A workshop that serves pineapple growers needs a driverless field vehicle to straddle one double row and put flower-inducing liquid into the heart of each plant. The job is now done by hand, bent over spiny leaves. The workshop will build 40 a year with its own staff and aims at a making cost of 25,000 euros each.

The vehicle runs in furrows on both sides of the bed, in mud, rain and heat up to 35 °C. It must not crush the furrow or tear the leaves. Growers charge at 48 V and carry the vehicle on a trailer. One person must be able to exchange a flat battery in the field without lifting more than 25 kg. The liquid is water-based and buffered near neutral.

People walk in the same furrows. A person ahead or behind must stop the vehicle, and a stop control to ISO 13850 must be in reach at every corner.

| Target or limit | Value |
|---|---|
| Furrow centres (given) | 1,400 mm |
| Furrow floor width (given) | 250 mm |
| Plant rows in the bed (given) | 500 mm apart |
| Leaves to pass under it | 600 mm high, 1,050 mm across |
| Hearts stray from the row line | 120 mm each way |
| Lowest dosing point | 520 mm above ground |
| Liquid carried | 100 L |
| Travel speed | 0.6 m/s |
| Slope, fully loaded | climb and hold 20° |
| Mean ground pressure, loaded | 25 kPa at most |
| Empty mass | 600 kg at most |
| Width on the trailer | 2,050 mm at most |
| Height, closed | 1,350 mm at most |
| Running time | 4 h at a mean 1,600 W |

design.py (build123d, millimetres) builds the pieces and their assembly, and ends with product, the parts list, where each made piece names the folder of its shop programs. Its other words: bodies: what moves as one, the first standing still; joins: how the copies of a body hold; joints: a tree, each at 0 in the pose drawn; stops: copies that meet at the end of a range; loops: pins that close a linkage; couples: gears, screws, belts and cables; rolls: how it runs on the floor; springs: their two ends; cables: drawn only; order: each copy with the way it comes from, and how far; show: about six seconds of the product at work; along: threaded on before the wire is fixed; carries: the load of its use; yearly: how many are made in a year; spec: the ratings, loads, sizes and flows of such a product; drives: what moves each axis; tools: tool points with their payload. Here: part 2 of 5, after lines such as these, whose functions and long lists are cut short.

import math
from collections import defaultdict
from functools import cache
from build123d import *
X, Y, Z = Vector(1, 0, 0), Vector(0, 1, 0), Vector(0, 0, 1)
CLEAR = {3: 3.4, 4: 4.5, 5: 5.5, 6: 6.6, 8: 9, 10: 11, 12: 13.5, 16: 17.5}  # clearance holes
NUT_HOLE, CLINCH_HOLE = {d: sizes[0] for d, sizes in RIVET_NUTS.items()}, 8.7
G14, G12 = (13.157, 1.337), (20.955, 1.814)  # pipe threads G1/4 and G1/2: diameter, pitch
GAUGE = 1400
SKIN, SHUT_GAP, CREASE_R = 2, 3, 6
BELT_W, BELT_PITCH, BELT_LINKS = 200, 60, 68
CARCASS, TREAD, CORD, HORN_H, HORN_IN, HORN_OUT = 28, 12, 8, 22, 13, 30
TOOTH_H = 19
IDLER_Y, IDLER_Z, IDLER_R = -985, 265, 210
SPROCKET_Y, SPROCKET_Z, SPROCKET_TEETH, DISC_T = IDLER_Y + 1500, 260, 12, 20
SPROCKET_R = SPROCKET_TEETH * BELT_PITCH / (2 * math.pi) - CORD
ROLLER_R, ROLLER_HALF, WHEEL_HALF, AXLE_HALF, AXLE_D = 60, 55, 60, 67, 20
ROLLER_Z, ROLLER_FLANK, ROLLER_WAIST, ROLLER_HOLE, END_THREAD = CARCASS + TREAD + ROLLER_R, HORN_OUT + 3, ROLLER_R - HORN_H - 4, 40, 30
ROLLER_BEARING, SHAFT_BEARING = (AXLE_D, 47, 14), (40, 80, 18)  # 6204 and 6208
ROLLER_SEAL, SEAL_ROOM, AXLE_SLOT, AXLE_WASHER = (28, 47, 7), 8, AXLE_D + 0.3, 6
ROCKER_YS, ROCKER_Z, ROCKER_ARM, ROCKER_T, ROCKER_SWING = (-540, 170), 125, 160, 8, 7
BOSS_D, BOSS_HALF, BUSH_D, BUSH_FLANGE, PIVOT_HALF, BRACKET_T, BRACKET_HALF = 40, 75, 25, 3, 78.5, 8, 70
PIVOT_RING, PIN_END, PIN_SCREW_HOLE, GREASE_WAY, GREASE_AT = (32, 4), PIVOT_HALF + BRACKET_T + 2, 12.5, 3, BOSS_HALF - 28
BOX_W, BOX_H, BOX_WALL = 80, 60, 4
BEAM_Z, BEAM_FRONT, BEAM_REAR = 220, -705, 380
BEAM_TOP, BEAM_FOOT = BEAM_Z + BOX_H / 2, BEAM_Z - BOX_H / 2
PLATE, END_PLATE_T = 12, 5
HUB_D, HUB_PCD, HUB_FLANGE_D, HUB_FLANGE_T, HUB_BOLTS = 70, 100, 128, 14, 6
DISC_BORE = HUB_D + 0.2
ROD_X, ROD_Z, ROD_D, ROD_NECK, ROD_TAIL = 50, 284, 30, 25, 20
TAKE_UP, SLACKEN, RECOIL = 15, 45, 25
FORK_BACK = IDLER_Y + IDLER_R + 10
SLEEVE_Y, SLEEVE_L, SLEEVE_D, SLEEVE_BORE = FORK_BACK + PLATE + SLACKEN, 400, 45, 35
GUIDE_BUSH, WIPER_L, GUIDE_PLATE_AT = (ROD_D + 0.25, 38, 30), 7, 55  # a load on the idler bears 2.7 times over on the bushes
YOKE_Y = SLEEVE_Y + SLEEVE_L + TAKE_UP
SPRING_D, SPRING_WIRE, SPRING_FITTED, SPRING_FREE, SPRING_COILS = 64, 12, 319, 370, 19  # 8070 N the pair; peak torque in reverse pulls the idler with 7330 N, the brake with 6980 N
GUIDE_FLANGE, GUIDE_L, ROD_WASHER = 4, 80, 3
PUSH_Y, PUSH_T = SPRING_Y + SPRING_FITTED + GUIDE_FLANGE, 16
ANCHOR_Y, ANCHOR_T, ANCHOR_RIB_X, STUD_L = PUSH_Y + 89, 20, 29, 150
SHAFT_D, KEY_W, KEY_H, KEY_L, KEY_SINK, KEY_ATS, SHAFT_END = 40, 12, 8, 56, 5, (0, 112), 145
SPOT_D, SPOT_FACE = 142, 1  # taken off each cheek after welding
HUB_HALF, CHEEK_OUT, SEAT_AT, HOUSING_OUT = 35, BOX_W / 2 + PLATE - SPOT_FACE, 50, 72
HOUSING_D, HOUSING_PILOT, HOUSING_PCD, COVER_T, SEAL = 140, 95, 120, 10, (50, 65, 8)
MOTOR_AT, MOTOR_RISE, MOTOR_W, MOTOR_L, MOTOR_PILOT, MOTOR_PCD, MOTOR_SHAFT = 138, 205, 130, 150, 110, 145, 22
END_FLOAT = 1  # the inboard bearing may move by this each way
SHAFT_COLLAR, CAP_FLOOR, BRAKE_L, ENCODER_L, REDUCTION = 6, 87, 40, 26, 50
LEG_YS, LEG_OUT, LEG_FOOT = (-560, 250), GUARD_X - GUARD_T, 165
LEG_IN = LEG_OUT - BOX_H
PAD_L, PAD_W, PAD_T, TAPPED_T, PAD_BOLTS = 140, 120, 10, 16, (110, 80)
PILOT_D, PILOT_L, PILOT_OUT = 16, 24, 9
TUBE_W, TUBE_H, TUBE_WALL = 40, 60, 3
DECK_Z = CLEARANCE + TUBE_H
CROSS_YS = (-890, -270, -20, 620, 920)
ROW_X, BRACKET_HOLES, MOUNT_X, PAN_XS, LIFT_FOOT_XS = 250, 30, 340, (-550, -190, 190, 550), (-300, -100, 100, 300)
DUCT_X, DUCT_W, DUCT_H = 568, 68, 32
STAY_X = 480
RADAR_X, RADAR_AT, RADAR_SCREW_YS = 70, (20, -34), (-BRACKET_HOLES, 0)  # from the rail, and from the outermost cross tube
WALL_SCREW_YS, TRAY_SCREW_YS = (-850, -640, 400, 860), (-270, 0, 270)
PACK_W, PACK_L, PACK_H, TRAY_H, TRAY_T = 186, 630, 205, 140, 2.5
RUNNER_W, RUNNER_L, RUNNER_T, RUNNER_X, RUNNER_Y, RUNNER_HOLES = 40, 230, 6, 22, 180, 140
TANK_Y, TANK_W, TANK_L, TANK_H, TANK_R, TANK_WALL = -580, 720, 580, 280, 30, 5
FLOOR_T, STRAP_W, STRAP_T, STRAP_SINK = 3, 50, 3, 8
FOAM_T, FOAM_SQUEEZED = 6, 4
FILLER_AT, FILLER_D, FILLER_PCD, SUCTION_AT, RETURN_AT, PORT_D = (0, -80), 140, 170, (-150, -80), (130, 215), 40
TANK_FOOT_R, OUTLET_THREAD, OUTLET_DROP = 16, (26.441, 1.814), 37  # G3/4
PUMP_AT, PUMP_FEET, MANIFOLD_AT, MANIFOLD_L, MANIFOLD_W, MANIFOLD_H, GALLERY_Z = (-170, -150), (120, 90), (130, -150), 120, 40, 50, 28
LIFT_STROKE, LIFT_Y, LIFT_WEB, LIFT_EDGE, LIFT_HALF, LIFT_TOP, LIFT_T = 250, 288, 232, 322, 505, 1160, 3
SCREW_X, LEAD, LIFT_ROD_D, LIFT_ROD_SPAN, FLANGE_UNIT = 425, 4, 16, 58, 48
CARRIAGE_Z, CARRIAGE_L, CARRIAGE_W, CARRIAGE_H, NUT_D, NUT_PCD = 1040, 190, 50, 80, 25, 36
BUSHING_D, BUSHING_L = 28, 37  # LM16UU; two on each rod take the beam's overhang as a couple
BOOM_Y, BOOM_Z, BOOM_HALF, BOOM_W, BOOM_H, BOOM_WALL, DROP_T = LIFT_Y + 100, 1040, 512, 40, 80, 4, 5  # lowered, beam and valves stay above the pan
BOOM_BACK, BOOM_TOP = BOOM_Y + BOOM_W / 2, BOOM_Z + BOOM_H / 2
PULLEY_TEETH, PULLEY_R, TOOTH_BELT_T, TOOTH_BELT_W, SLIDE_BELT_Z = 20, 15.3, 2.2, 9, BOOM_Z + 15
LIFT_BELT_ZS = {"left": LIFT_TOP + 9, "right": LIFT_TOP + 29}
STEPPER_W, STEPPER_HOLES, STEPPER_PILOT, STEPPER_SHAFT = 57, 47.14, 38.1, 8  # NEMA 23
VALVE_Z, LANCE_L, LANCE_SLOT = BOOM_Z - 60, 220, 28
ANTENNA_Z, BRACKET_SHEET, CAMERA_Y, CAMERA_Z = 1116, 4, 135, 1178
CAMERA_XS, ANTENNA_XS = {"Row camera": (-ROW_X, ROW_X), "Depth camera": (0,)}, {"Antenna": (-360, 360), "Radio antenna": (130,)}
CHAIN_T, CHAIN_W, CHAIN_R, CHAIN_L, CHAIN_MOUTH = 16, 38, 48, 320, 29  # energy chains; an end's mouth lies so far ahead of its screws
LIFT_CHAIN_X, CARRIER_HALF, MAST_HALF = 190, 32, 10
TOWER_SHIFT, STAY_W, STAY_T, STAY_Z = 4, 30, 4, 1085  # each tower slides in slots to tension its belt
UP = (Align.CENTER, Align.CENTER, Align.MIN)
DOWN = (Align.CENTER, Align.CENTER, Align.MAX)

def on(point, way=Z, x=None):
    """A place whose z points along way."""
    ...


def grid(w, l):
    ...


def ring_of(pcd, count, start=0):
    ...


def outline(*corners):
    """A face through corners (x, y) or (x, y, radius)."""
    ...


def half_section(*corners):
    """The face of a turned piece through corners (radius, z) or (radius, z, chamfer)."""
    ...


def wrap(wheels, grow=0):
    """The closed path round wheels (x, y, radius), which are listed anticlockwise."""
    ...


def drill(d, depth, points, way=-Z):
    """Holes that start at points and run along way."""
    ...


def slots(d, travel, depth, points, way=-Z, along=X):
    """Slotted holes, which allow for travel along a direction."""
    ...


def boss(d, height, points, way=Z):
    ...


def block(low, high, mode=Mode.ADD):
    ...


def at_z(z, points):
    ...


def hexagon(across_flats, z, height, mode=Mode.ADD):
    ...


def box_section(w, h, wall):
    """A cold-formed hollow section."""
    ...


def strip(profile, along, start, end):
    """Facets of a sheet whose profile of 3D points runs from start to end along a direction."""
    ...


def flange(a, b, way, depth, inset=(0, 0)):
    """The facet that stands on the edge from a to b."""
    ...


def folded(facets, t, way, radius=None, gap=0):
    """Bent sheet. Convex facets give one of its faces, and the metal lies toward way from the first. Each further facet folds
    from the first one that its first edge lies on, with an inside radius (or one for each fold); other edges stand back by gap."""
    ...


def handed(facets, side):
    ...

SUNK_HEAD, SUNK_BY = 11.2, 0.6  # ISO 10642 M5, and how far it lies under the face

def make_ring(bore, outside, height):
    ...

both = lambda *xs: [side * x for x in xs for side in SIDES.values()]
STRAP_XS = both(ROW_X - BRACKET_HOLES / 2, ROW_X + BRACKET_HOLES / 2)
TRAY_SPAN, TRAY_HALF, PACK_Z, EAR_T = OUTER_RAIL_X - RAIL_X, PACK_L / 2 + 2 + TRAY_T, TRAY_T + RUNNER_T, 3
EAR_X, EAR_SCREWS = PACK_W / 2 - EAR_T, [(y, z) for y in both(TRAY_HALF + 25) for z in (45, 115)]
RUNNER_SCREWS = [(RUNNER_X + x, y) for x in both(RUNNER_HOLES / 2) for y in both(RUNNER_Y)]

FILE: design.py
@cache
def make_battery_tray():
    """It lies across two rails, level with the hatch's sill. Its ends guide the pack, and their flanges take the pack's ears."""
    rim = (TRAY_SPAN + TUBE_W) / 2 - 2
    facets = [[(-rim, -TRAY_HALF, 0), (rim, -TRAY_HALF, 0), (rim, TRAY_HALF, 0), (-rim, TRAY_HALF, 0)]]
    for way in (-1, 1):
        wall = flange((-EAR_X, way * TRAY_HALF, 0), (EAR_X - TRAY_T, way * TRAY_HALF, 0), Z, TRAY_H)
        facets += [wall, flange(wall[1], wall[2], Y * way, 45, (24, 0))]
    with BuildPart() as tray:
        add(folded(facets, TRAY_T, Z, 3))
        with BuildSketch():
            RectangleRounded(150, 2 * RUNNER_Y - 2 * RUNNER_W, 20)
        extrude(amount=TRAY_T, mode=Mode.SUBTRACT)
        drill(CLEAR[6], TRAY_T, [(x, y, 0) for x in both(TRAY_SPAN / 2) for y in TRAY_SCREW_YS], Z)
        drill(5, TRAY_T, at_z(0, RUNNER_SCREWS), Z)
        drill(NUT_HOLE[8], TRAY_T, [(EAR_X, y, z) for y, z in EAR_SCREWS], -X)
    return tray.part


@cache
def make_battery_runner():
    with BuildPart() as runner:
        with BuildSketch():
            RectangleRounded(RUNNER_L, RUNNER_W, 8)
        extrude(amount=RUNNER_T)
        with Locations([(x, 0, RUNNER_T) for x in both(RUNNER_HOLES / 2)]):
            CounterSinkHole(CLEAR[5] / 2, SUNK_HEAD / 2 + SUNK_BY, counter_sink_angle=90)
    return runner.part


PACK_PLUGS = [(x, PACK_L / 2 + 18, 170) for x in (50, 5, -35)]  # plus, minus, CAN; the other end has the same, capped


@cache
def make_battery():
    """A slide-in pack, with handles and ears on its outer face."""
    with BuildPart() as pack:
        Box(PACK_W, PACK_L, PACK_H, align=UP)
        fillet(pack.edges().filter_by(Axis.Z).group_by(Axis.X)[0], 8)
        block((EAR_X, -TRAY_HALF - 42, 20), (PACK_W / 2, TRAY_HALF + 42, TRAY_H - PACK_Z))
        for y in both(230):
            block((PACK_W / 2, y - 6, 15), (PACK_W / 2 + 38, y + 6, 135))
            block((PACK_W / 2, y - 6, 25), (PACK_W / 2 + 30, y + 6, 125), Mode.SUBTRACT)
        for way in (-1, 1):
            boss(26, 18, [(x, way * y, z) for x, y, z in PACK_PLUGS], -Y * way)
        drill(10, EAR_T, [(EAR_X, y, z - PACK_Z) for y, z in EAR_SCREWS], X)
    return pack.part


DUCT_SCREW_YS = (CROSS_YS[0], CROSS_YS[2], CROSS_YS[4])


@cache
def make_cable_duct():
    half = DUCT_W / 2
    with BuildPart() as duct:
        add(folded(strip([(-half, 0, DUCT_H), (-half, 0, 0), (half, 0, 0), (half, 0, DUCT_H)], Y, CROSS_YS[0] - 15, CROSS_YS[4] + 15), SKIN, X))
        drill(CLEAR[6], SKIN, [(0, y, 0) for y in DUCT_SCREW_YS], Z)
    return duct.part



ROLLER_YS = [y + arm for y in ROCKER_YS for arm in (-ROCKER_ARM, ROCKER_ARM)]
TRACK_WHEELS = [(SPROCKET_Y, SPROCKET_Z, SPROCKET_R), (IDLER_Y, IDLER_Z, IDLER_R), (ROLLER_YS[0], ROLLER_Z, ROLLER_R), (ROLLER_YS[-1], ROLLER_Z, ROLLER_R)]
CORD_LINE = wrap(TRACK_WHEELS, CORD)
FIRST_POCKET = CORD_LINE.position_at(0) - Vector(SPROCKET_Y, SPROCKET_Z)
TOOTH_PHASE = math.degrees(math.atan2(FIRST_POCKET.Y, FIRST_POCKET.X))  # a tooth stands in the first pocket


def belt_stations(shift):
    """A place on the cord line at each pitch: x along the belt, y inward."""
    shares = [(k + shift) / BELT_LINKS for k in range(BELT_LINKS)]
    return [on(CORD_LINE.position_at(s), Z, CORD_LINE.tangent_at(s)) for s in shares]


@cache
def make_track():
    """Corded rubber on steel cores: a pocket between each two cores, a pair of guide horns on each, staggered tread bars."""
    face, crest = CORD - CARCASS, CORD - CARCASS - TREAD
    bar = outline((-13, face + 3), (-9, crest), (9, crest), (13, face + 3))
    horn = outline((-15, CORD - 2), (15, CORD - 2), (7, CORD + HORN_H), (-7, CORD + HORN_H))
    pocket = outline((-17, CORD - TOOTH_H - 2), (17, CORD - TOOTH_H - 2), (20, CORD + 4), (-20, CORD + 4))
    row = lambda shape, shift, x: [Plane.YZ.offset(x) * (at * shape) for at in belt_stations(shift)]
    with BuildPart() as track:
        extrude(Plane.YZ * Face(wrap(TRACK_WHEELS, CARCASS), [wrap(TRACK_WHEELS)]), BELT_W / 2, both=True)
        extrude(row(pocket, 0, -HORN_IN + 1), 2 * HORN_IN - 2, dir=X, mode=Mode.SUBTRACT, clean=False)
        extrude(row(horn, 0.5, HORN_IN) + row(horn, 0.5, -HORN_OUT), HORN_OUT - HORN_IN, dir=X, clean=False)
        extrude(row(bar, 0.25, -4) + row(bar, 0.75, -BELT_W / 2 + 1), BELT_W / 2 + 3, dir=X, clean=False)
    return track.part


@cache
def make_track_beam():
    with BuildPart() as beam:
        extrude(Plane.XZ * box_section(BOX_W, BOX_H, BOX_WALL), BEAM_REAR - BEAM_FRONT, dir=Y)
    return beam.part


OUTRIGGER_L = LEG_IN - PAD_T - TAPPED_T - GAUGE / 2 - BOX_W / 2


@cache
def make_outrigger():
    with BuildPart() as outrigger:
        extrude(Plane.YZ * box_section(BOX_W, BOX_H, BOX_WALL), OUTRIGGER_L / 2, both=True)
    return outrigger.part


def pad(thickness, hole, pilot):
    with BuildPart() as plate:
        with BuildSketch():
            RectangleRounded(PAD_L, PAD_W, 8)
            with Locations(grid(*PAD_BOLTS)):
                Circle(hole / 2, mode=Mode.SUBTRACT)
            Circle(pilot / 2, mode=Mode.SUBTRACT)  # vents the tube while it is welded, and then takes the pilot pin
        extrude(amount=thickness)
    return plate.part


@cache
def make_tapped_pad():
    return pad(TAPPED_T, 12, PILOT_D)


@cache
def make_leg_pad():
    return pad(PAD_T, CLEAR[12], PILOT_D + 0.5)


@cache
def make_pilot_pin():
    """ISO 8752, as it sits in its hole. Its slit is left off"""
    r = PILOT_D / 2 + 0.02
    with BuildPart() as pin:
        revolve(half_section((5, PILOT_OUT - PILOT_L), (r, PILOT_OUT - PILOT_L, 1.5), (r, PILOT_OUT, 1.5), (5, PILOT_OUT)), Axis.Z)
    return pin.part


@cache
def make_rocker_bracket():
    """Its origin is the pivot. The ends of the web stop the link."""
    half, top = PIVOT_HALF + BRACKET_T, BEAM_FOOT - ROCKER_Z
    web = [(x, y, top) for x, y in ((-half, -BRACKET_HALF), (half, -BRACKET_HALF), (half, BRACKET_HALF), (-half, BRACKET_HALF))]
    ears = [[(x, -BRACKET_HALF, top), (x, BRACKET_HALF, top), (x, BRACKET_HALF, top - 35), (x, 22, -24), (x, -22, -24), (x, -BRACKET_HALF, top - 35)] for x in (-half, half)]
    with BuildPart() as bracket:
        add(folded([web, *ears], BRACKET_T, -Z, 10))
        drill(PIN_SCREW_HOLE, BRACKET_T, [(-half, 0, 0)], X)  # the pin is screwed against this ear
        drill(AXLE_D, BRACKET_T, [(half, 0, 0)], -X)  # and slides in through this one
    return bracket.part


def axle_slot():
    """Its flared mouth looks along -y, and the wheel's load holds the axle in its round end."""
    r = AXLE_SLOT / 2
    return Face(Wire([Edge.make_three_point_arc((r, 0), (0, r), (-r, 0)), *Wire.make_polygon([(-r, 0), (-r, -15), (-r - 8, -30), (r + 8, -30), (r, -15), (r, 0)], close=False).edges()]))


@cache
def make_rocker_plate():
    swing, drop = math.radians(ROCKER_SWING), ROLLER_Z - ROCKER_Z
    top = (BEAM_FOOT - BRACKET_T - ROCKER_Z) * math.cos(swing) - BRACKET_HALF * math.sin(swing)
    with BuildPart() as plate:
        with BuildSketch(Plane.YZ):
            add(Face(wrap([(ROCKER_ARM, drop, 25), (82, top - 10, 10), (-82, top - 10, 10), (-ROCKER_ARM, drop, 25)])))
            Circle(BOSS_D / 2 + 0.2, mode=Mode.SUBTRACT)
            with Locations((-ROCKER_ARM, drop), (ROCKER_ARM, drop)):
                add(axle_slot(), mode=Mode.SUBTRACT)
            with Locations((-75, 0), (75, 0)):
                Circle(22, mode=Mode.SUBTRACT)
        extrude(amount=ROCKER_T / 2, both=True)
    return plate.part


@cache
def make_rocker_boss():
    with BuildPart() as tube:
        revolve(half_section((BUSH_D / 2, -BOSS_HALF, 0.5), (BOSS_D / 2, -BOSS_HALF, 0.5), (BOSS_D / 2, BOSS_HALF, 0.5), (BUSH_D / 2, BOSS_HALF, 0.5)), Axis.Z)
    return tube.part


@cache
def make_rocker_bush():
    r = BUSH_D / 2 + 0.02  # r7, in a reamed seat
    with BuildPart() as bush:
        revolve(half_section((AXLE_D / 2, -22), (r, -22, 0.5), (r, 0), (16, 0), (16, BUSH_FLANGE), (AXLE_D / 2, BUSH_FLANGE, 0.5)), Axis.Z)
    return bush.part


def end_threads(d, depth, *ends):
    """A tapped hole in the middle of each end, given by its z."""
    for z in ends:
        drill(d, depth, [(0, 0, z)], -Z if z > 0 else Z)


@cache
def make_rocker_pin():
    """Grease passes from the nipple in its outer end to the room between the bushes."""
    r = AXLE_D / 2 - 0.03
    with BuildPart() as pin:
        revolve(half_section((0, -PIVOT_HALF), (r, -PIVOT_HALF, 0.8), (r, PIN_END, 0.8), (0, PIN_END)), Axis.Z)
        end_threads(12, END_THREAD, -PIVOT_HALF)
        end_threads(6, 8, PIN_END)
        drill(5, PIN_END - GREASE_AT + 3, [(0, 0, PIN_END)])
        drill(GREASE_WAY, r, [(0, 0, GREASE_AT)], X)
    return pin.part


@cache
def make_grease_nipple():
    with BuildPart() as nipple:
        revolve(half_section((0, -5), (3, -5, 0.5), (3, 3), (2.2, 3), (2.2, 5), (3.25, 6), (2, 8.5), (0, 8.5)), Axis.Z)
        hexagon(7, 0, 3)
    return nipple.part


SEAT_R, SEAT_FLOOR = ROLLER_BEARING[1] / 2 - 0.01, ROLLER_HALF - SEAL_ROOM - ROLLER_BEARING[2]  # 47 N7, for bearing and seal
ROLLER_BORE = [(SEAT_R, ROLLER_HALF, 0.5), (SEAT_R, SEAT_FLOOR), (ROLLER_HOLE / 2, SEAT_FLOOR), (ROLLER_HOLE / 2, -SEAT_FLOOR), (SEAT_R, -SEAT_FLOOR), (SEAT_R, -ROLLER_HALF, 0.5)]


@cache
def make_roller():
    """A spool whose treads straddle the guide horns."""
    flank, waist = ROLLER_FLANK, ROLLER_WAIST
    with BuildPart() as roller:
        revolve(half_section(*ROLLER_BORE, (ROLLER_R, -ROLLER_HALF, 2), (ROLLER_R, -flank, 2), (waist, -flank), (waist, flank), (ROLLER_R, flank, 2), (ROLLER_R, ROLLER_HALF, 2)), Axis.Z)
    return roller.part


@cache
def make_axle():
    r = AXLE_D / 2
    with BuildPart() as axle:
        revolve(half_section((0, -AXLE_HALF), (r, -AXLE_HALF, 0.8), (r, -SEAT_FLOOR), (r + 2.5, -SEAT_FLOOR), (r + 2.5, SEAT_FLOOR), (r, SEAT_FLOOR), (r, AXLE_HALF, 0.8), (0, AXLE_HALF)), Axis.Z)
        end_threads(12, END_THREAD, -AXLE_HALF, AXLE_HALF)
    return axle.part


@cache
def make_dust_collar():
    """Its hub bears on the inner ring and carries the seal's lips; its flange shields the seal across a 1 mm gap, and leads the wheel in between its plates."""
    r, hub, height = AXLE_D / 2 + 0.05, ROLLER_SEAL[0] / 2, WHEEL_HALF - ROLLER_HALF
    with BuildPart() as collar:
        revolve(half_section((r, -SEAL_ROOM, 0.5), (hub, -SEAL_ROOM, 0.8), (hub, 1), (26, 1), (26, height, 2), (r, height, 0.5)), Axis.Z)
    return collar.part


def hub_outside(half):
    r, seat = HUB_D / 2, -DISC_T / 2
    return [(r, -half, 1), (r, seat - HUB_FLANGE_T), (HUB_FLANGE_D / 2, seat - HUB_FLANGE_T, 1), (HUB_FLANGE_D / 2, seat, 1), (r, seat), (r, half, 1)]


@cache
def make_idler_hub():
    with BuildPart() as hub:
        revolve(half_section(*ROLLER_BORE, *hub_outside(ROLLER_HALF)), Axis.Z)
        drill(10, HUB_FLANGE_T, at_z(-DISC_T / 2, ring_of(HUB_PCD, HUB_BOLTS)))
    return hub.part


def hub_holes():
    drill(DISC_BORE, DISC_T, [(0, 0, DISC_T / 2)])
    drill(CLEAR[10], DISC_T, at_z(DISC_T / 2, ring_of(HUB_PCD, HUB_BOLTS)))


@cache
def make_idler_disc():
    window = Face(wrap([(92, 0, 18), (154, -52, 22), (165, 0, 23), (154, 52, 22)]))
    with BuildPart() as disc:
        with BuildSketch():
            Circle(IDLER_R)
            with PolarLocations(0, HUB_BOLTS, 30):
                add(window, mode=Mode.SUBTRACT)
        extrude(amount=DISC_T / 2, both=True)
        hub_holes()
    return disc.part


@cache
def make_fork_cheek():
    """Its origin is the idler's axle."""
    reach, rise = FORK_BACK - IDLER_Y, ROD_Z - IDLER_Z
    with BuildPart() as cheek:
        with BuildSketch(Plane.YZ):
            add(outline((-24, -26, 8), (reach, rise - 28), (reach, rise + 28), (-24, 26, 8)))
            add(axle_slot(), rotation=-90, mode=Mode.SUBTRACT)
        extrude(amount=ROCKER_T / 2, both=True)
    return cheek.part


def cross_plate(w, low, high, rod_hole, middle_hole=0, t=PLATE):
    """A plate across both guide rods; its origin lies between them, on its front face."""
    with BuildPart() as plate:
        with BuildSketch(Plane.XZ):
            add(outline((-w / 2, low, 4), (w / 2, low, 4), (w / 2, high, 4), (-w / 2, high, 4)))
        extrude(amount=-t)
        if rod_hole:
            drill(rod_hole, t, [(-ROD_X, 0, 0), (ROD_X, 0, 0)], Y)
        if middle_hole:
            drill(middle_hole, t, [(0, 0, 0)], Y)
    return plate.part


@cache
def make_fork_back():
    return cross_plate(2 * ROD_X + 56, -30, 34, ROD_D + 0.3)


@cache
def make_guide_plate():
    return cross_plate(2 * ROD_X + 70, BEAM_TOP - ROD_Z, 35, SLEEVE_D + 0.4)


@cache
def make_spring_seat():
    return cross_plate(2 * ROD_X + SPRING_D + 2, BEAM_TOP + 1 - ROD_Z, SPRING_D / 2 + 1, ROD_NECK + 0.5)


@cache
def make_push_plate():
    return cross_plate(2 * ROD_X + SPRING_D + 2, BEAM_TOP + 1 - ROD_Z, SPRING_D / 2 + 1, ROD_TAIL + 1, 16, PUSH_T)


@cache
def make_anchor():
    return cross_plate(BOX_W - 4, BEAM_TOP - ROD_Z, 30, 0, CLEAR[16], ANCHOR_T)


SLEEVE_NIPPLE = (SLEEVE_D / 2, 0, SLEEVE_L / 2)


@cache
def make_guide_sleeve():
    """A bush and a wiper sit in each end, and the room between them is filled with grease."""
    r, seat, depth = SLEEVE_BORE / 2, GUIDE_BUSH[1] / 2, GUIDE_BUSH[2] + WIPER_L
    with BuildPart() as sleeve:
        revolve(half_section((seat, 0, 0.5), (SLEEVE_D / 2, 0, 0.5), (SLEEVE_D / 2, SLEEVE_L, 0.5), (seat, SLEEVE_L, 0.5), (seat, SLEEVE_L - depth), (r, SLEEVE_L - depth), (r, depth), (seat, depth)), Axis.Z)
        drill(6, 8, [SLEEVE_NIPPLE], -X)
    return sleeve.part


@cache
def make_guide_bush():
    bore, outside, length = GUIDE_BUSH
    with BuildPart() as bush:
        revolve(half_section((bore / 2, 0, 0.8), (outside / 2 + 0.025, 0, 0.5), (outside / 2 + 0.025, length, 0.5), (bore / 2, length, 0.8)), Axis.Z)
    return bush.part


@cache
def make_spring_guide():
    """Each end of a spring stands on its flange, centred on the rod's neck."""
    r, spigot = (ROD_NECK + 1) / 2, SPRING_D / 2 - SPRING_WIRE - 0.5
    with BuildPart() as guide:
        revolve(half_section((r, 0, 0.5), (SPRING_D / 2, 0, 0.5), (SPRING_D / 2, GUIDE_FLANGE), (spigot, GUIDE_FLANGE), (spigot, GUIDE_L, 2), (r, GUIDE_L, 2)), Axis.Z)
    return guide.part


ROD_L = PUSH_Y + PUSH_T - FORK_BACK


@cache
def make_guide_rod():
    """The first shoulder takes the spring seat, the second ends the recoil."""
    seat, stop = YOKE_Y - FORK_BACK, PUSH_Y - RECOIL - FORK_BACK
    with BuildPart() as rod:
        revolve(half_section((0, 0), (ROD_D / 2, 0, 1), (ROD_D / 2, seat, 0.5), (ROD_NECK / 2, seat), (ROD_NECK / 2, stop, 0.5), (ROD_TAIL / 2, stop), (ROD_TAIL / 2, ROD_L, 0.8), (0, ROD_L)), Axis.Z)
        end_threads(12, END_THREAD, ROD_L)
    return rod.part


def make_recoil_spring():
    return make_ring(SPRING_D - 2 * SPRING_WIRE, SPRING_D, SPRING_FITTED)


@cache
def make_tension_stud():
    with BuildPart() as stud:
        Cylinder(8, STUD_L, align=DOWN)
    return stud.part


HOUSING_BOLTS = ring_of(HOUSING_PCD, 4, 45)


def drive_cheek(side):
    """Its origin is the sprocket's axis. Pilot and seat of both cheeks are machined in line, after welding."""
    tail, level = BEAM_REAR - 60 - SPROCKET_Y, BEAM_Z - SPROCKET_Z
    with BuildPart() as cheek:
        with BuildSketch(Plane.YZ):
            add(Face(wrap([(0, 0, HOUSING_D / 2 + 4), (tail, level, 22)])))
            Circle(HOUSING_PILOT / 2 + 0.05, mode=Mode.SUBTRACT)
            with Locations(HOUSING_BOLTS):
                Circle(4, mode=Mode.SUBTRACT)
        extrude(amount=PLATE / 2, both=True)
        drill(SPOT_D, SPOT_FACE, [(side * PLATE / 2, 0, 0)], -X * side)
    return cheek.part


@cache
def make_left_drive_cheek():
    return drive_cheek(-1)


@cache
def make_right_drive_cheek():
    return drive_cheek(1)


@cache
def make_sprocket():
    """The belt's cores lie on the root circle, and the teeth stand in its pockets."""
    tooth = outline((SPROCKET_R - 6, -18), (SPROCKET_R + TOOTH_H, -8, 5), (SPROCKET_R + TOOTH_H, 8, 5), (SPROCKET_R - 6, 18))
    with BuildPart() as sprocket:
        with BuildSketch() as blank:
            Circle(SPROCKET_R)
            with PolarLocations(0, SPROCKET_TEETH):
                add(tooth)
            fillet([v for v in blank.vertices() if abs(math.hypot(v.X, v.Y) - SPROCKET_R) < 0.01], 6)
        extrude(amount=DISC_T / 2, both=True)
        hub_holes()
    return sprocket.part


KEYWAY_TO = SHAFT_D / 2 + KEY_H - KEY_SINK + 0.3


@cache
def make_sprocket_hub():
    with BuildPart() as hub:
        revolve(half_section((SHAFT_D / 2 + 0.02, HUB_HALF, 0.8), (SHAFT_D / 2 + 0.02, -HUB_HALF, 0.8), *hub_outside(HUB_HALF)), Axis.Z)
        block((0, -KEY_W / 2, -HUB_HALF), (KEYWAY_TO, KEY_W / 2, HUB_HALF), Mode.SUBTRACT)  # DIN 6885 keyway
        drill(10, HUB_FLANGE_T, at_z(-DISC_T / 2, ring_of(HUB_PCD, HUB_BOLTS)))
    return hub.part


SEAT_OUT = SEAT_AT + SHAFT_BEARING[2]


@cache
def make_sprocket_shaft():
    """40 k6. The end bolt draws bearings, sleeves and hub against the collar."""
    r, foot = SHAFT_D / 2, 0.5 - SEAT_OUT
    with BuildPart() as shaft:
        revolve(half_section((0, foot), (r, foot, 1), (r, SEAT_OUT), (r + 4, SEAT_OUT), (r + 4, SEAT_OUT + SHAFT_COLLAR), (r, SEAT_OUT + SHAFT_COLLAR), (r, SHAFT_END, 1), (0, SHAFT_END)), Axis.Z)
        end_threads(12, END_THREAD, foot)
        with BuildSketch(Plane.YZ.offset(r - KEY_SINK)):
            with Locations([(0, z) for z in KEY_ATS]):
                SlotOverall(KEY_L, KEY_W, rotation=90)
        extrude(amount=KEY_H, mode=Mode.SUBTRACT)
    return shaft.part


@cache
def make_key():
    with BuildPart() as key:
        with BuildSketch(Plane.YZ):
            SlotOverall(KEY_L, KEY_W, rotation=90)
        extrude(amount=KEY_H)
    return key.part


@cache
def make_seal_sleeve():
    r, height = SHAFT_D / 2 + 0.03, SEAT_AT - HUB_HALF
    with BuildPart() as sleeve:
        revolve(half_section((r, 0, 0.5), (SEAL[0] / 2, 0, 1), (SEAL[0] / 2, height, 0.5), (r, height, 0.5)), Axis.Z)
    return sleeve.part


def make_end_plate():
    return make_ring(CLEAR[12], 50, END_PLATE_T)


SEAL_AT, O_RING_D, O_RING_ROOM = HUB_HALF + 5, 2.5, 2


@cache
def make_bearing_housing():
    """From the inside: a mud lip, the shaft seal, the bearing, and a recess for the O-ring."""
    lip, seat, recess = SEAL[0] / 2 + 1, SHAFT_BEARING[1] / 2, SHAFT_BEARING[1] / 2 + 3.3
    with BuildPart() as housing:
        revolve(half_section((lip, HUB_HALF + 2), (HOUSING_PILOT / 2, HUB_HALF + 2, 1), (HOUSING_PILOT / 2, CHEEK_OUT), (HOUSING_D / 2, CHEEK_OUT, 1), (HOUSING_D / 2, HOUSING_OUT, 1),
                             (recess, HOUSING_OUT), (recess, HOUSING_OUT - O_RING_ROOM), (seat, HOUSING_OUT - O_RING_ROOM, 0.4), (seat, SEAT_AT - END_FLOAT), (SEAL[1] / 2, SEAT_AT - END_FLOAT, 0.8), (SEAL[1] / 2, SEAL_AT), (lip, SEAL_AT)), Axis.Z)
        drill(CLEAR[8], HOUSING_OUT - CHEEK_OUT, at_z(HOUSING_OUT, HOUSING_BOLTS))
    return housing.part


@cache
def make_o_ring(bore, cord):
    with BuildPart() as ring:
        Torus((bore + cord) / 2, cord / 2)
    return ring.part


def spigot(end):
    """Corners of a flange whose spigot enters the bearing's seat as far as end."""
    r = SHAFT_BEARING[1] / 2 - 0.05
    return [(35, end), (r, end, 0.5), (r, HOUSING_OUT), (HOUSING_D / 2, HOUSING_OUT), (HOUSING_D / 2, HOUSING_OUT + COVER_T, 1)]


@cache
def make_bearing_cap():
    with BuildPart() as cap:
        revolve(half_section(*spigot(SEAT_OUT + END_FLOAT), (42, HOUSING_OUT + COVER_T), (42, CAP_FLOOR + 4, 3), (0, CAP_FLOOR + 4), (0, CAP_FLOOR), (35, CAP_FLOOR)), Axis.Z)
        drill(CLEAR[8], COVER_T, at_z(HOUSING_OUT + COVER_T, HOUSING_BOLTS))
    return cap.part


# The reducer's z is the sprocket's axis and its x points up to the motor.
OUTPUT_R, OUTPUT_END = 28, 160
MOTOR_BOLTS = ring_of(MOTOR_PCD, 4, 45)


@cache
def make_reducer_case():
    with BuildPart() as case:
        revolve(half_section(*spigot(SEAT_OUT), (51, HOUSING_OUT + COVER_T), (51, 192, 6), (0, 192), (0, OUTPUT_END + 0.5), (OUTPUT_R + 0.3, OUTPUT_END + 0.5), (OUTPUT_R + 0.3, 76), (35, 76)), Axis.Z)
        boss(64, MOTOR_RISE - 65, [(35, 0, MOTOR_AT)], X)
        with BuildSketch(Plane.YZ.offset(MOTOR_RISE)):
            with Locations((0, MOTOR_AT)):
                RectangleRounded(MOTOR_W, MOTOR_W, 10)
        extrude(amount=-32)
        drill(MOTOR_PILOT, 5, [(MOTOR_RISE, 0, MOTOR_AT)], -X)
        drill(40.6, MOTOR_RISE - 10, [(MOTOR_RISE, 0, MOTOR_AT)], -X)
        drill(8, 18, [(MOTOR_RISE, u, MOTOR_AT + v) for u, v in MOTOR_BOLTS], -X)
        drill(CLEAR[8], COVER_T, at_z(HOUSING_OUT + COVER_T, HOUSING_BOLTS))
    return case.part


@cache
def make_reducer_output():
    with BuildPart() as output:
        boss(2 * OUTPUT_R, OUTPUT_END - 77, [(0, 0, 77)])
        drill(SHAFT_D - 0.03, SHAFT_END - 75, [(0, 0, 77)], Z)  # a push fit on the keyed shaft
        block((0, -KEY_W / 2, 77), (KEYWAY_TO, KEY_W / 2, SHAFT_END + 2), Mode.SUBTRACT)
    return output.part


@cache
def make_reducer_input():
    """Its origin is the motor's flange face."""
    with BuildPart() as shaft:
        boss(40, MOTOR_RISE - OUTPUT_R - 9, [(0, 0, -8)], -Z)
        drill(MOTOR_SHAFT - 0.03, 52, [(0, 0, -8)])
        block((0, -3, -60), (14, 3, -8), Mode.SUBTRACT)
    return shaft.part


BRAKE_SCREWS = ring_of(90, 3, 60)
MOTOR_PLUG, BRAKE_PLUG, ENCODER_PLUG = (0, MOTOR_W / 2 + 22, 110), (39, 0, BRAKE_L + 12), (0, 0, ENCODER_L + 10)
RELEASE_LEVER = X.rotate(Axis.Z, 150)


@cache
def make_motor_stator():
    with BuildPart() as motor:
        with BuildSketch():
            RectangleRounded(MOTOR_W, MOTOR_W, 10)
        extrude(amount=12)
        with BuildSketch():
            Rectangle(MOTOR_W - 4, MOTOR_W - 4)
            Rectangle(MOTOR_W - 2, MOTOR_W - 2, rotation=45, mode=Mode.INTERSECT)
        extrude(amount=MOTOR_L)
        boss(MOTOR_PILOT - 0.05, 4, [(0, 0, 0)], -Z)
        block((-22, MOTOR_W / 2 - 4, 50), (22, MOTOR_W / 2 + 40, MOTOR_PLUG[2] - 18))
        boss(26, 20, [MOTOR_PLUG], -Z)
        drill(MOTOR_SHAFT + 0.4, MOTOR_L + 4, [(0, 0, MOTOR_L)])
        drill(71, MOTOR_L - 40, [(0, 0, MOTOR_L - 20)])
        drill(CLEAR[8], 12, at_z(12, MOTOR_BOLTS))
        drill(5, 14, at_z(MOTOR_L, BRAKE_SCREWS))
    return motor.part


@cache
def make_motor_rotor():
    with BuildPart() as rotor:
        boss(MOTOR_SHAFT, MOTOR_L + 55, [(0, 0, -55)])
        boss(70, MOTOR_L - 41, [(0, 0, 20.5)])
        boss(15, BRAKE_L + 15, [(0, 0, MOTOR_L)])
        block((0, -3, -52), (13.5, 3, -14))
    return rotor.part


@cache
def make_motor_brake():
    with BuildPart() as brake:
        revolve(half_section((8, 0), (51, 0), (51, 10), (49, 10), (49, 16), (51, 16), (51, BRAKE_L, 1), (8, BRAKE_L)), Axis.Z)
        boss(14, 12, [BRAKE_PLUG], -Z)
        boss(10, 80, [RELEASE_LEVER * 45 + Z * 28], RELEASE_LEVER)  # the hand release, which latches for towing
        boss(20, 35, [RELEASE_LEVER * 120 + Z * 28], RELEASE_LEVER)
        drill(CLEAR[5], BRAKE_L, at_z(BRAKE_L, BRAKE_SCREWS))
        drill(4, 12, at_z(BRAKE_L, ring_of(64, 2, 90)))
    return brake.part


@cache
def make_motor_encoder():
    with BuildPart() as encoder:
        with BuildSketch():
            SlotOverall(76, 16, rotation=90)
        extrude(amount=3)
        boss(50, ENCODER_L, [(0, 0, 0)])
        boss(14, 10, [ENCODER_PLUG], -Z)
        drill(15.4, 17, [(0, 0, 0)], Z)
        drill(CLEAR[4], 3, at_z(3, ring_of(64, 2, 90)))
    return encoder.part


# ---------------------------------------------------------------- tank, pump and sensors

MANIFOLD_SCREWS = [(-44, -14), (44, 14)]
shifted = lambda origin, points: [(origin[0] + x, origin[1] + y) for x, y in points]
TRAY_NUTS = shifted(PUMP_AT, grid(*PUMP_FEET)) + shifted(MANIFOLD_AT, MANIFOLD_SCREWS)


@cache
def make_tank_tray():
    half = TANK_W / 2 + 2 * FLOOR_T + 1
    with BuildPart() as tray:
        add(folded(strip([(-half, 0, 30), (-half, 0, 0), (half, 0, 0), (half, 0, 30)], Y, CROSS_YS[0] - TUBE_W / 2, CROSS_YS[2] + TUBE_W / 2), FLOOR_T, X, 4))
        drill(CLEAR[6], FLOOR_T, [(x, y, 0) for x in STRAP_XS for y in CROSS_YS[:3]], Z)
        drill(NUT_HOLE[5], FLOOR_T, at_z(0, TRAY_NUTS), Z)
        drill(90, FLOOR_T, [(DRAIN_AT[0], TANK_Y + DRAIN_AT[1], 0)], Z)
    return tray.part


FILLER_SCREWS = shifted(FILLER_AT, ring_of(FILLER_PCD, 4, 45))
DRAIN_AT, DRAIN_D = (*FILLER_AT, 0), 27  # the outlet goes in through the filler


def tank_body(wall=0):
    """Three swellings on a core: the waists between them stiffen top and sides and seat the straps. The floor is level, so that it drains."""
    inner, outer, half = ROW_X - STRAP_W / 2, ROW_X + STRAP_W / 2, TANK_W / 2
    rounded = lambda a, b, inset: Pos(a + inset, inset - TANK_L / 2, inset - 2 * TANK_R) * Solid.make_box(b - a - 2 * inset, TANK_L - 2 * inset, TANK_H + 2 * TANK_R - 2 * inset)
    with BuildPart() as tank:
        for a, b, inset in ((-half, half, STRAP_SINK), (-half, -outer, 0), (-inner, inner, 0), (outer, half, 0)):
            lump = rounded(a, b, inset + wall)
            add(lump.fillet(TANK_R - inset - wall, lump.edges()))
        crease = math.sqrt((TANK_R - wall) ** 2 - (TANK_R - wall - STRAP_SINK) ** 2) - TANK_R
        fillet([e for e in tank.edges() if all(min(abs(abs(v.X) - inner - crease), abs(abs(v.X) - outer + crease)) < 0.01 for v in e.vertices())], 14 + wall)
        split(bisect_by=Plane.XY.offset(wall))
        fillet(tank.faces().sort_by(Axis.Z)[0].edges(), TANK_FOOT_R - wall)
    return tank.part

@cache
def make_tank():
    """It takes 100 litres, and 106 to the brim."""
    outside, room = tank_body(), tank_body(TANK_WALL)
    with BuildPart() as tank:
        add(outside)
        add(room, mode=Mode.SUBTRACT)
        drill(FILLER_D, TANK_WALL, at_z(TANK_H, [FILLER_AT]))
        drill(PORT_D, TANK_WALL, at_z(TANK_H, [SUCTION_AT, RETURN_AT]))
        drill(CLEAR[4], TANK_WALL, at_z(TANK_H, FILLER_SCREWS))
        drill(DRAIN_D, TANK_WALL, [DRAIN_AT], Z)
    return tank.part


STRAP_TOP = TANK_H - STRAP_SINK + FOAM_SQUEEZED


@cache
def make_strap_pad():
    """Foam under the strap takes up the moulding's scatter."""
    with BuildPart() as pad:
        with BuildSketch():
            RectangleRounded(STRAP_W - 6, TANK_L - 100, 4)
        extrude(amount=-FOAM_T)
    return pad.part


@cache
def make_tank_strap():
    half, foot, top, radius = TANK_L / 2 - STRAP_SINK + 1, TANK_L / 2 + 34, STRAP_TOP, 8 * STRAP_T
    with BuildPart() as strap:
        add(folded(strip([(0, -foot, 0), (0, -half, 0), (0, -half, top), (0, half, top), (0, half, 0), (0, foot, 0)], X, -STRAP_W / 2, STRAP_W / 2), STRAP_T, Z, [STRAP_T, radius, radius, STRAP_T]))
        drill(CLEAR[6], STRAP_T, [(x, y - TANK_Y, 0) for x in both(BRACKET_HOLES / 2) for y in CROSS_YS[:2]], Z)
    return strap.part


@cache
def make_filler_ring():
    r = FILLER_D / 2
    with BuildPart() as ring:
        revolve(half_section((r - 9, -10), (r - 0.3, -10), (r - 0.3, 0), (r + 24, 0), (r + 24, 5), (r, 5), (r, 22), (r - 9, 22)), Axis.Z)
        drill(4.5, 5, at_z(5, ring_of(FILLER_PCD, 4, 45)))
    return ring.part


@cache
def make_filler_lid():
    r = FILLER_D / 2
    with BuildPart() as lid:
        revolve(half_section((r, 10), (r + 5, 10), (r + 5, 27, 2), (2, 27), (2, 22), (r, 22)), Axis.Z)  # with a vent in the middle
        with PolarLocations(r + 5, 12):
            with Locations((0, 0, 10)):
                Cylinder(3, 15, align=UP)
    return lid.part


SUCTION_HEAD = 22


@cache
def make_suction_pipe():
    """A pipe in a tank grommet, with a port for the strainer on top."""
    length = TANK_H - TANK_WALL - 8
    with BuildPart() as pipe:
        revolve(half_section((5, -length), (17, -length), (17, 30 - length), (8, 34 - length), (8, 4), (5, 4)), Axis.Z)
        hexagon(30, 4, SUCTION_HEAD - 4)
        drill(10, SUCTION_HEAD, [(0, 0, SUCTION_HEAD)])
        drill(G12[0], 12, [(0, 0, SUCTION_HEAD)])
    return pipe.part


@cache
def make_return_pipe():
    """A pipe in a tank grommet, with a push-in tube socket on top."""
    with BuildPart() as pipe:
        revolve(half_section((5, -150), (9, -150), (9, -120), (8, -116), (8, 4), (13, 4), (13, 25, 1), (10, 25), (10, 28), (5, 28)), Axis.Z)
    return pipe.part


DRAIN_BORE, ELBOW_TAIL, DRAIN_INLET, DRAIN_SPOUT = 14, (42, 0, -OUTLET_DROP), (0, 0, 60), (0, 55, 18)


@cache
def make_tank_outlet():
    """Its flange and gasket lie on the tank's floor."""
    r = OUTLET_THREAD[0] / 2
    with BuildPart() as outlet:
        revolve(half_section((9, -14), (r, -14, 1), (r, TANK_WALL), (22, TANK_WALL), (22, TANK_WALL + 2, 1), (9, TANK_WALL + 2)), Axis.Z)
    return outlet.part


@cache
def make_outlet_elbow():
    """Its union nut draws the outlet tight."""
    with BuildPart() as elbow:
        hexagon(38, -16, 16)
        boss(30, OUTLET_DROP + 14, [(0, 0, 0)], -Z)
        boss(20, ELBOW_TAIL[0], [ELBOW_TAIL], -X)
        drill(OUTLET_THREAD[0], 16, [(0, 0, 0)])
        drill(18, OUTLET_DROP + 8, [(0, 0, 0)])
        drill(DRAIN_BORE, ELBOW_TAIL[0], [ELBOW_TAIL], -X)
    return elbow.part


@cache
def make_drain_valve():
    """Its lever is worked from above, under the near hood; its spout takes a hose below the pan."""
    with BuildPart() as valve:
        with BuildSketch():
            RectangleRounded(76, 36, 5)
        extrude(amount=36)
        boss(20, DRAIN_INLET[2], [(0, 0, 0)])
        boss(20, DRAIN_SPOUT[1], [DRAIN_SPOUT], -Y)
        boss(14, 56, [(0, 0, DRAIN_SPOUT[2])], -Y)
        block((-70, -62, DRAIN_SPOUT[2] - 8), (10, -54, DRAIN_SPOUT[2] + 8))
        drill(DRAIN_BORE, DRAIN_INLET[2] - 28, [DRAIN_INLET])  # up to the ball, which is shut
        drill(DRAIN_BORE, DRAIN_SPOUT[1], [DRAIN_SPOUT], -Y)
        drill(CLEAR[4], 36, at_z(36, SENSOR_SCREWS))
    return valve.part


PUMP_INLET, PUMP_OUTLET, PUMP_LEAD = (75, 0, 100), (105, 0, GALLERY_Z), (-70, 0, 96)


@cache
def make_pump():
    with BuildPart() as pump:
        with BuildSketch():
            RectangleRounded(PUMP_FEET[0] + 22, PUMP_FEET[1] + 22, 10)
        extrude(amount=12)
        block((-50, -22, 12), (45, 22, 30))
        boss(74, 150, [(-100, 0, 52)], X)
        block((45, -36, 8), (PUMP_OUTLET[0], 36, PUMP_INLET[2]))
        boss(14, 12, [PUMP_LEAD], -Z)
        drill(G12[0], 14, [PUMP_INLET])
        drill(G12[0], 14, [PUMP_OUTLET], -X)
        drill(12, PUMP_INLET[2] - GALLERY_Z + 6, [PUMP_INLET])
        drill(12, PUMP_OUTLET[0] - PUMP_INLET[0], [PUMP_OUTLET], -X)
        drill(CLEAR[5], 12, at_z(12, grid(*PUMP_FEET)))
    return pump.part


def fitting(thread, flats, bore, *body):
    """A hexagon on a 10 mm thread, and above it lengths (diameter, up to z)."""
    with BuildPart() as part:
        boss(thread[0], 10, [(0, 0, 0)], -Z)
        hexagon(flats, 0, 7)
        for d, top in body:
            boss(d, top, [(0, 0, 0)])
        if bore:
            drill(bore, body[-1][1] + 10, [(0, 0, -10)], Z)
    return part.part


@cache
def make_pump_fitting():
    return fitting(G12, 24, 8, (21, 27), (17, 30))


@cache
def make_tube_fitting():
    return fitting(G14, 21, 8, (20, 23), (17, 26))


@cache
def make_dosing_fitting():
    return fitting(G14, 19, 7, (18, 23), (15, 26))


@cache
def make_suction_fitting():
    return fitting(G12, 24, 10, (25, 27), (20, 30))


STRAINER_OUTLET = (0, 45, 24)


@cache
def make_strainer():
    """It stands on the tank, above the liquid: when its cap comes off, the line runs back."""
    body = fitting(G12, 24, 0, (25, 12))
    with BuildPart() as strainer:
        add(body)
        revolve(half_section((0, 9), (23, 9, 2), (23, 42), (26, 42), (26, 64, 3), (0, 64)), Axis.Z)  # bowl and cap
        boss(24, STRAINER_OUTLET[1], [STRAINER_OUTLET], -Y)
        drill(10, 24, [(0, 0, -10)], Z)
        drill(38, 46, [(0, 0, 13)], Z)
        drill(10, STRAINER_OUTLET[1], [STRAINER_OUTLET], -Y)
    return strainer.part


@cache
def make_relief_valve():
    return fitting(G14, 22, 6, (21, 69), (17, 72))


@cache
def make_pressure_sensor():
    return fitting(G14, 22, 0, (21, 46), (12, 58))


@cache
def make_nozzle():
    return fitting(G14, 19, 2.5, (18, 22), (10, 32))


@cache
def make_lance():
    """A springy hose drop: it alone goes down among the leaves, and bends aside at a stake."""
    body = fitting(G14, 19, 6, (14, LANCE_L))
    with BuildPart() as lance:
        add(body)
        revolve(half_section((5, LANCE_L - 30), (7, LANCE_L - 30), (10, LANCE_L - 18), (10, LANCE_L), (5, LANCE_L)), Axis.Z)
        drill(G14[0], 11, [(0, 0, LANCE_L)])
    return lance.part


# Ports of the manifold: inlet, right nozzle, left nozzle, relief valve, pressure sensor
PORTS = [((-MANIFOLD_L / 2, 0, GALLERY_Z), -X), ((MANIFOLD_L / 2, 0, GALLERY_Z), X), ((0, MANIFOLD_W / 2, GALLERY_Z), Y), ((-24, 0, MANIFOLD_H), Z), ((24, 0, MANIFOLD_H), Z)]


@cache
def make_manifold():
    with BuildPart() as manifold:
        Box(MANIFOLD_L, MANIFOLD_W, MANIFOLD_H, align=UP)
        drill(8, MANIFOLD_L, [PORTS[0][0]], X)
        for point, way in PORTS:
            drill(G14[0], 11, [point], -way)
            drill(G14[0] - G14[1], 14, [point], -way)
            drill(8, 20, [point], -way)
        drill(CLEAR[5], MANIFOLD_H, at_z(MANIFOLD_H, MANIFOLD_SCREWS))
    return manifold.part


SENSOR_AT, SENSOR_SCREWS = (0, 30, -34), [(-30, 0), (30, 0)]
SENSOR_SEAT = on(SENSOR_AT, Y, X)
SENSOR_PLUGS = {"Row camera": (48, 0, 18), "Depth camera": (72, 0, 15), "Antenna": (0, 32, 11), "Radio antenna": (0, 28, 11), "Radar": (0, -28, 15)}


@cache
def make_sensor_bracket():
    """An angle that takes an antenna or the drain valve."""
    with BuildPart() as bracket:
        add(folded(strip([(0, -12, BRACKET_SHEET), (0, SENSOR_AT[1], BRACKET_SHEET), (0, SENSOR_AT[1], -56)], X, -40, 40), BRACKET_SHEET, -Z))
        drill(CLEAR[6], BRACKET_SHEET, [(x, 0, 0) for x in both(BRACKET_HOLES / 2)], Z)
        drill(4, BRACKET_SHEET, [(x, *SENSOR_AT[1:]) for x, _ in SENSOR_SCREWS], -Y)
    return bracket.part


CAMERA_SEAT = on((0, CAMERA_Y, CAMERA_Z), -Y, -X)


@cache
def make_camera_bracket():
    """It holds a camera out from the lift frame, under the roof and over the opening between the pans."""
    profile = [(0, LIFT_WEB, ANTENNA_Z - 14), (0, LIFT_WEB, ANTENNA_Z + 22), (0, CAMERA_Y + BRACKET_SHEET, ANTENNA_Z + 22), (0, CAMERA_Y + BRACKET_SHEET, CAMERA_Z + 14)]
    with BuildPart() as bracket:
        add(folded(strip(profile, X, -40, 40), BRACKET_SHEET, -Y))
        drill(CLEAR[6], BRACKET_SHEET, [(x, LIFT_WEB, ANTENNA_Z) for x in both(BRACKET_HOLES / 2)], -Y)
        drill(4, BRACKET_SHEET, [(x, CAMERA_Y, CAMERA_Z) for x, _ in SENSOR_SCREWS], Y)
    return bracket.part


def radar_bracket(side):
    """It hangs under a rail, and holds the radar out over the track."""
    y, z = RADAR_AT
    with BuildPart() as bracket:
        add(folded(handed(strip([(0, RADAR_SCREW_YS[0] - 12, 0), (0, y, 0), (0, y, z - 16)], X, -16, RADAR_X + 40), side), BRACKET_SHEET, -Z))
        drill(CLEAR[6], BRACKET_SHEET, [(0, v, 0) for v in RADAR_SCREW_YS])
        drill(4, BRACKET_SHEET, [(side * RADAR_X + u, y, z) for u, _ in SENSOR_SCREWS], -Y)
    return bracket.part


@cache
def make_left_radar_bracket():
    return radar_bracket(-1)


@cache
def make_right_radar_bracket():
    return radar_bracket(1)


@cache
def make_radar():
    """It watches the furrow from under the body's overhang."""
    with BuildPart() as radar:
        with BuildSketch():
            RectangleRounded(76, 40, 5)
        extrude(amount=30)
        boss(36, 4, [(0, 0, 30)])
        boss(12, 10, [SENSOR_PLUGS["Radar"]], Y)
        drill(CLEAR[4], 30, at_z(30, SENSOR_SCREWS))
    return radar.part


@cache
def make_row_camera():
    with BuildPart() as camera:
        with BuildSketch():
            RectangleRounded(76, 36, 5)
        extrude(amount=36)
        boss(34, 10, [(0, 18, 18)], Y)  # lens and ring light
        drill(18, 3, [(0, 28, 18)], -Y)
        boss(14, 10, [SENSOR_PLUGS["Row camera"]], -X)
        drill(CLEAR[4], 36, at_z(36, SENSOR_SCREWS))
    return camera.part


@cache
def make_depth_camera():
    """From 460 above the belly it sees both rows, and gauges the crop's height for the lift."""
    with BuildPart() as camera:
        with BuildSketch():
            RectangleRounded(124, 26, 5)
        extrude(amount=30)
        boss(12, 10, [SENSOR_PLUGS["Depth camera"]], -X)
        drill(12, 2, [(x, 13, 15) for x in (-46, 0, 46)], -Y)
        drill(CLEAR[4], 30, at_z(30, SENSOR_SCREWS))
    return camera.part


def antenna(name, r, height):
    with BuildPart() as dome:
        with BuildSketch():
            SlotOverall(76, 20)
        extrude(amount=5)
        revolve(half_section((0, 0), (r, 0), (r, height, 6), (0, height)), Axis.Z)
        boss(9, 12, [SENSOR_PLUGS[name]], -Y)
        drill(CLEAR[4], 5, at_z(5, SENSOR_SCREWS))
    return dome.part


@cache
def make_antenna():
    return antenna("Antenna", 24, 22)


@cache
def make_radio_antenna():
    return antenna("Radio antenna", 18, 45)


@cache
def make_home_sensor():
    """Its origin is the face that it is screwed into."""
    with BuildPart() as sensor:
        boss(12, 42, [(0, 0, -10)])
        hexagon(17, 0, 4)
    return sensor.part


@cache
def make_lift_sensor():
    with BuildPart() as sensor:
        boss(12, 51, [(0, 0, -29)])
        hexagon(17, 0, 4)
    return sensor.part


# ---------------------------------------------------------------- lift and spray beam

LIFT_FLOOR, LIFT_CEILING = DECK_Z + LIFT_T, LIFT_TOP - LIFT_T
LIFT_ROD_XS = both(SCREW_X - LIFT_ROD_SPAN, SCREW_X + LIFT_ROD_SPAN)
UNIT_SCREWS, UNIT_H = [(-FLANGE_UNIT / 2, 0), (FLANGE_UNIT / 2, 0)], 16
STEPPER_SCREWS = grid(STEPPER_HOLES, STEPPER_HOLES)
LIFT_SENSOR_AT = (SCREW_X, LIFT_WEB, CARRIAGE_Z + CARRIAGE_H - 18)
WEB_NUTS = [(x + u, LIFT_WEB, ANTENNA_Z) for xs in (*CAMERA_XS.values(), *ANTENNA_XS.values()) for x in xs for u in both(BRACKET_HOLES / 2)] + [(x, LIFT_WEB, STAY_Z) for x in both(STAY_X)]

# A lift chain stands as an arch between the frame's web and the beam's front; a slide chain lies on the beam and folds back to the carrier.
BOOM_FRONT, CHAIN_SCREWS = BOOM_Y - BOOM_W / 2, [(0, y) for y in both(10)]
ARCH_R = (BOOM_FRONT - LIFT_WEB - LIFT_T - CHAIN_T) / 2
ARCH_END_Z = BOOM_TOP - 5  # the mouth on the beam
ARCH_Z = ARCH_END_Z + 5
ARCH_FOOT_Z = 2 * ARCH_Z - ARCH_END_Z - round(CHAIN_L - math.pi * ARCH_R)  # the mouth on the frame; the arch sinks 125 of these 131
FOLD_END_X, FOLD_TOP = 5, BOOM_TOP + 2 * CHAIN_R  # the mouth on the carrier, from its middle
FOLD_X = ROW_X + (CHAIN_L - math.pi * CHAIN_R + FOLD_END_X) / 2  # the fold rolls 75 each way


@cache
def make_chain_end():
    """The end link: the leads are tied to the comb at its tail."""
    with BuildPart() as link:
        block((-7, -CHAIN_W / 2, 0), (CHAIN_MOUTH, CHAIN_W / 2, 2))
        block((7, -CHAIN_W / 2, 0), (CHAIN_MOUTH, CHAIN_W / 2, CHAIN_T))
        block((7, 3 - CHAIN_W / 2, 2), (CHAIN_MOUTH, CHAIN_W / 2 - 3, CHAIN_T - 2), Mode.SUBTRACT)
        drill(CLEAR[4], 2, at_z(2, CHAIN_SCREWS))
    return link.part


@cache
def make_lift_frame():
    """Its web parts the lift's bay from the cameras' opening."""
    profile = [(0, LIFT_EDGE, DECK_Z), (0, LIFT_WEB, DECK_Z), (0, LIFT_WEB, LIFT_TOP), (0, LIFT_EDGE, LIFT_TOP)]
    with BuildPart() as frame:
        add(folded(strip(profile, X, -LIFT_HALF, LIFT_HALF), LIFT_T, Z))
        with BuildSketch(Plane.XY.offset(LIFT_TOP)):  # the lead screws come in through these slots
            with Locations([(x, LIFT_Y + 30) for x in both(SCREW_X)]):
                SlotCenterToCenter(60, 14 + TOWER_SHIFT, rotation=90)
        extrude(amount=-LIFT_T, mode=Mode.SUBTRACT)
        for z in (LIFT_FLOOR, LIFT_TOP):
            slots(CLEAR[8], TOWER_SHIFT, LIFT_T, [(x, LIFT_Y, z) for x in LIFT_ROD_XS])
            slots(CLEAR[6], TOWER_SHIFT, LIFT_T, [(x + u, LIFT_Y, z) for x in both(SCREW_X) for u, _ in UNIT_SCREWS])
        drill(STEPPER_PILOT + 0.3, LIFT_T, [(0, LIFT_Y, LIFT_TOP)])
        drill(CLEAR[5], LIFT_T, at_z(LIFT_TOP, shifted((0, LIFT_Y), STEPPER_SCREWS)))
        drill(CLEAR[6], LIFT_T, [(x, LEG_YS[1], LIFT_FLOOR) for x in LIFT_FOOT_XS])
        drill(14, LIFT_T, [(x, LEG_YS[1], LIFT_TOP) for x in LIFT_FOOT_XS])  # for the driver
        drill(NUT_HOLE[6], LIFT_T, WEB_NUTS, Y)
        drill(12, LIFT_T, [LIFT_SENSOR_AT], Y)
        drill(4, LIFT_T, [(x + u, LIFT_WEB, ARCH_FOOT_Z - CHAIN_MOUTH) for x in both(LIFT_CHAIN_X) for _, u in CHAIN_SCREWS], Y)
    return frame.part


@cache
def make_lift_stay():
    """It braces the lift frame's top from the deck."""
    foot, head = CROSS_YS[2], LIFT_WEB
    with BuildPart() as stay:
        add(folded(strip([(0, foot - 14, DECK_Z), (0, foot + 20, DECK_Z), (0, head, STAY_Z - 22), (0, head, STAY_Z + 14)], X, -STAY_W / 2, STAY_W / 2), STAY_T, Z))
        drill(CLEAR[6], STAY_T, [(0, foot, DECK_Z)], Z)
        drill(CLEAR[6], STAY_T, [(0, head, STAY_Z)], -Y)
    return stay.part


@cache
def make_lift_rod():
    half, r = (LIFT_CEILING - LIFT_FLOOR) / 2, LIFT_ROD_D / 2
    with BuildPart() as rod:
        Cylinder(r, 2 * half)
        end_threads(8, 20, -half, half)
    return rod.part


BUSHING_SEAT = BUSHING_D + 0.03
NUT_SCREWS, CARRIAGE_SCREWS = ring_of(NUT_PCD, 4, 45), [(CARRIAGE_L / 2, 0, z) for z in (14, CARRIAGE_H - 14)]


@cache
def make_carriage():
    with BuildPart() as carriage:
        Box(CARRIAGE_L, CARRIAGE_W, CARRIAGE_H, align=UP)
        drill(BUSHING_SEAT, CARRIAGE_H, [(x, 0, CARRIAGE_H) for x in both(LIFT_ROD_SPAN)])
        drill(NUT_D + 0.5, CARRIAGE_H, [(0, 0, CARRIAGE_H)])
        drill(5, 14, at_z(CARRIAGE_H, NUT_SCREWS))
        drill(6, 16, CARRIAGE_SCREWS, -X)
    return carriage.part


@cache
def make_lead_screw():
    """Tr16x4, with machined journals; its origin is the bottom flange."""
    top = LIFT_CEILING - LIFT_FLOOR - UNIT_H
    with BuildPart() as screw:
        revolve(half_section((0, 2), (6, 2, 0.5), (6, UNIT_H), (8, UNIT_H), (8, top), (6, top), (6, top + 55, 0.5), (0, top + 55)), Axis.Z)
    return screw.part


@cache
def make_lead_nut():
    with BuildPart() as nut:
        revolve(half_section((8.05, -28), (NUT_D / 2, -28, 0.5), (NUT_D / 2, 0), (23, 0), (23, 10), (8.05, 10)), Axis.Z)
        drill(CLEAR[5], 10, at_z(10, NUT_SCREWS))
    return nut.part


@cache
def make_flange_unit():
    with BuildPart() as unit:
        extrude(Face(wrap([(FLANGE_UNIT / 2, 0, 7), (0, 0, 18), (-FLANGE_UNIT / 2, 0, 7), (0, 0, 18)])), 8, dir=Z)
        boss(35, UNIT_H - 2, [(0, 0, 0)])
        drill(18.4, UNIT_H, [(0, 0, UNIT_H)])
        drill(7, 8, at_z(8, UNIT_SCREWS))
    return unit.part


stepper_plug = lambda length: (0, 36, -length - 12)


def stepper(length):
    """The shaft points up from z = 0, and the driver sits on the tail."""
    with BuildPart() as motor:
        Box(STEPPER_W, STEPPER_W, length, align=DOWN)
        chamfer(motor.edges().filter_by(Axis.Z), 2)
        boss(STEPPER_PILOT, 1.6, [(0, 0, 0)])
        block((-24, -26, -length - 24), (24, 26, -length))
        boss(14, 10, [stepper_plug(length)], -Y)
        drill(STEPPER_SHAFT + 0.2, 12, [(0, 0, 2)])
        drill(30.4, 40, [(0, 0, -8)])
        drill(5, 10, at_z(0, STEPPER_SCREWS))
    return motor.part


LIFT_MOTOR_L, SLIDE_MOTOR_L = 120, 56  # the lift's has a brake in its tail


@cache
def make_lift_motor():
    return stepper(LIFT_MOTOR_L)


@cache
def make_slide_motor():
    return stepper(SLIDE_MOTOR_L)


@cache
def make_stepper_rotor():
    with BuildPart() as rotor:
        revolve(half_section((0, -47.8), (15, -47.8), (15, -8.2), (STEPPER_SHAFT / 2, -8.2), (STEPPER_SHAFT / 2, 37, 0.5), (0, 37)), Axis.Z)
    return rotor.part


HUB_SCREW_Z = 10


def pulley(bore, rows=(0,)):
    """HTD 5M, 20 teeth, with the belt's middle at z = 0 and a set screw in the hub above it."""
    with BuildPart() as wheel:
        boss(24, 9, [(0, 0, 5)])
        for z in rows:
            with BuildSketch(Plane.XY.offset(z)):
                Circle(PULLEY_R)
                with PolarLocations(PULLEY_R - 0.5, PULLEY_TEETH):
                    Circle(1.6, mode=Mode.SUBTRACT)
            extrude(amount=5, both=True)
            boss(36, 1, [(0, 0, z - 6), (0, 0, z + 5)])
        drill(bore + 0.03, 40, [(0, 0, -6)], Z)
        drill(4, 12, [(0, 0, HUB_SCREW_Z)], X)
    return wheel.part


@cache
def make_screw_pulley():
    return pulley(12)


@cache
def make_motor_pulley():
    return pulley(STEPPER_SHAFT)


@cache
def make_double_pulley():
    return pulley(STEPPER_SHAFT, (0, LIFT_BELT_ZS["right"] - LIFT_BELT_ZS["left"]))
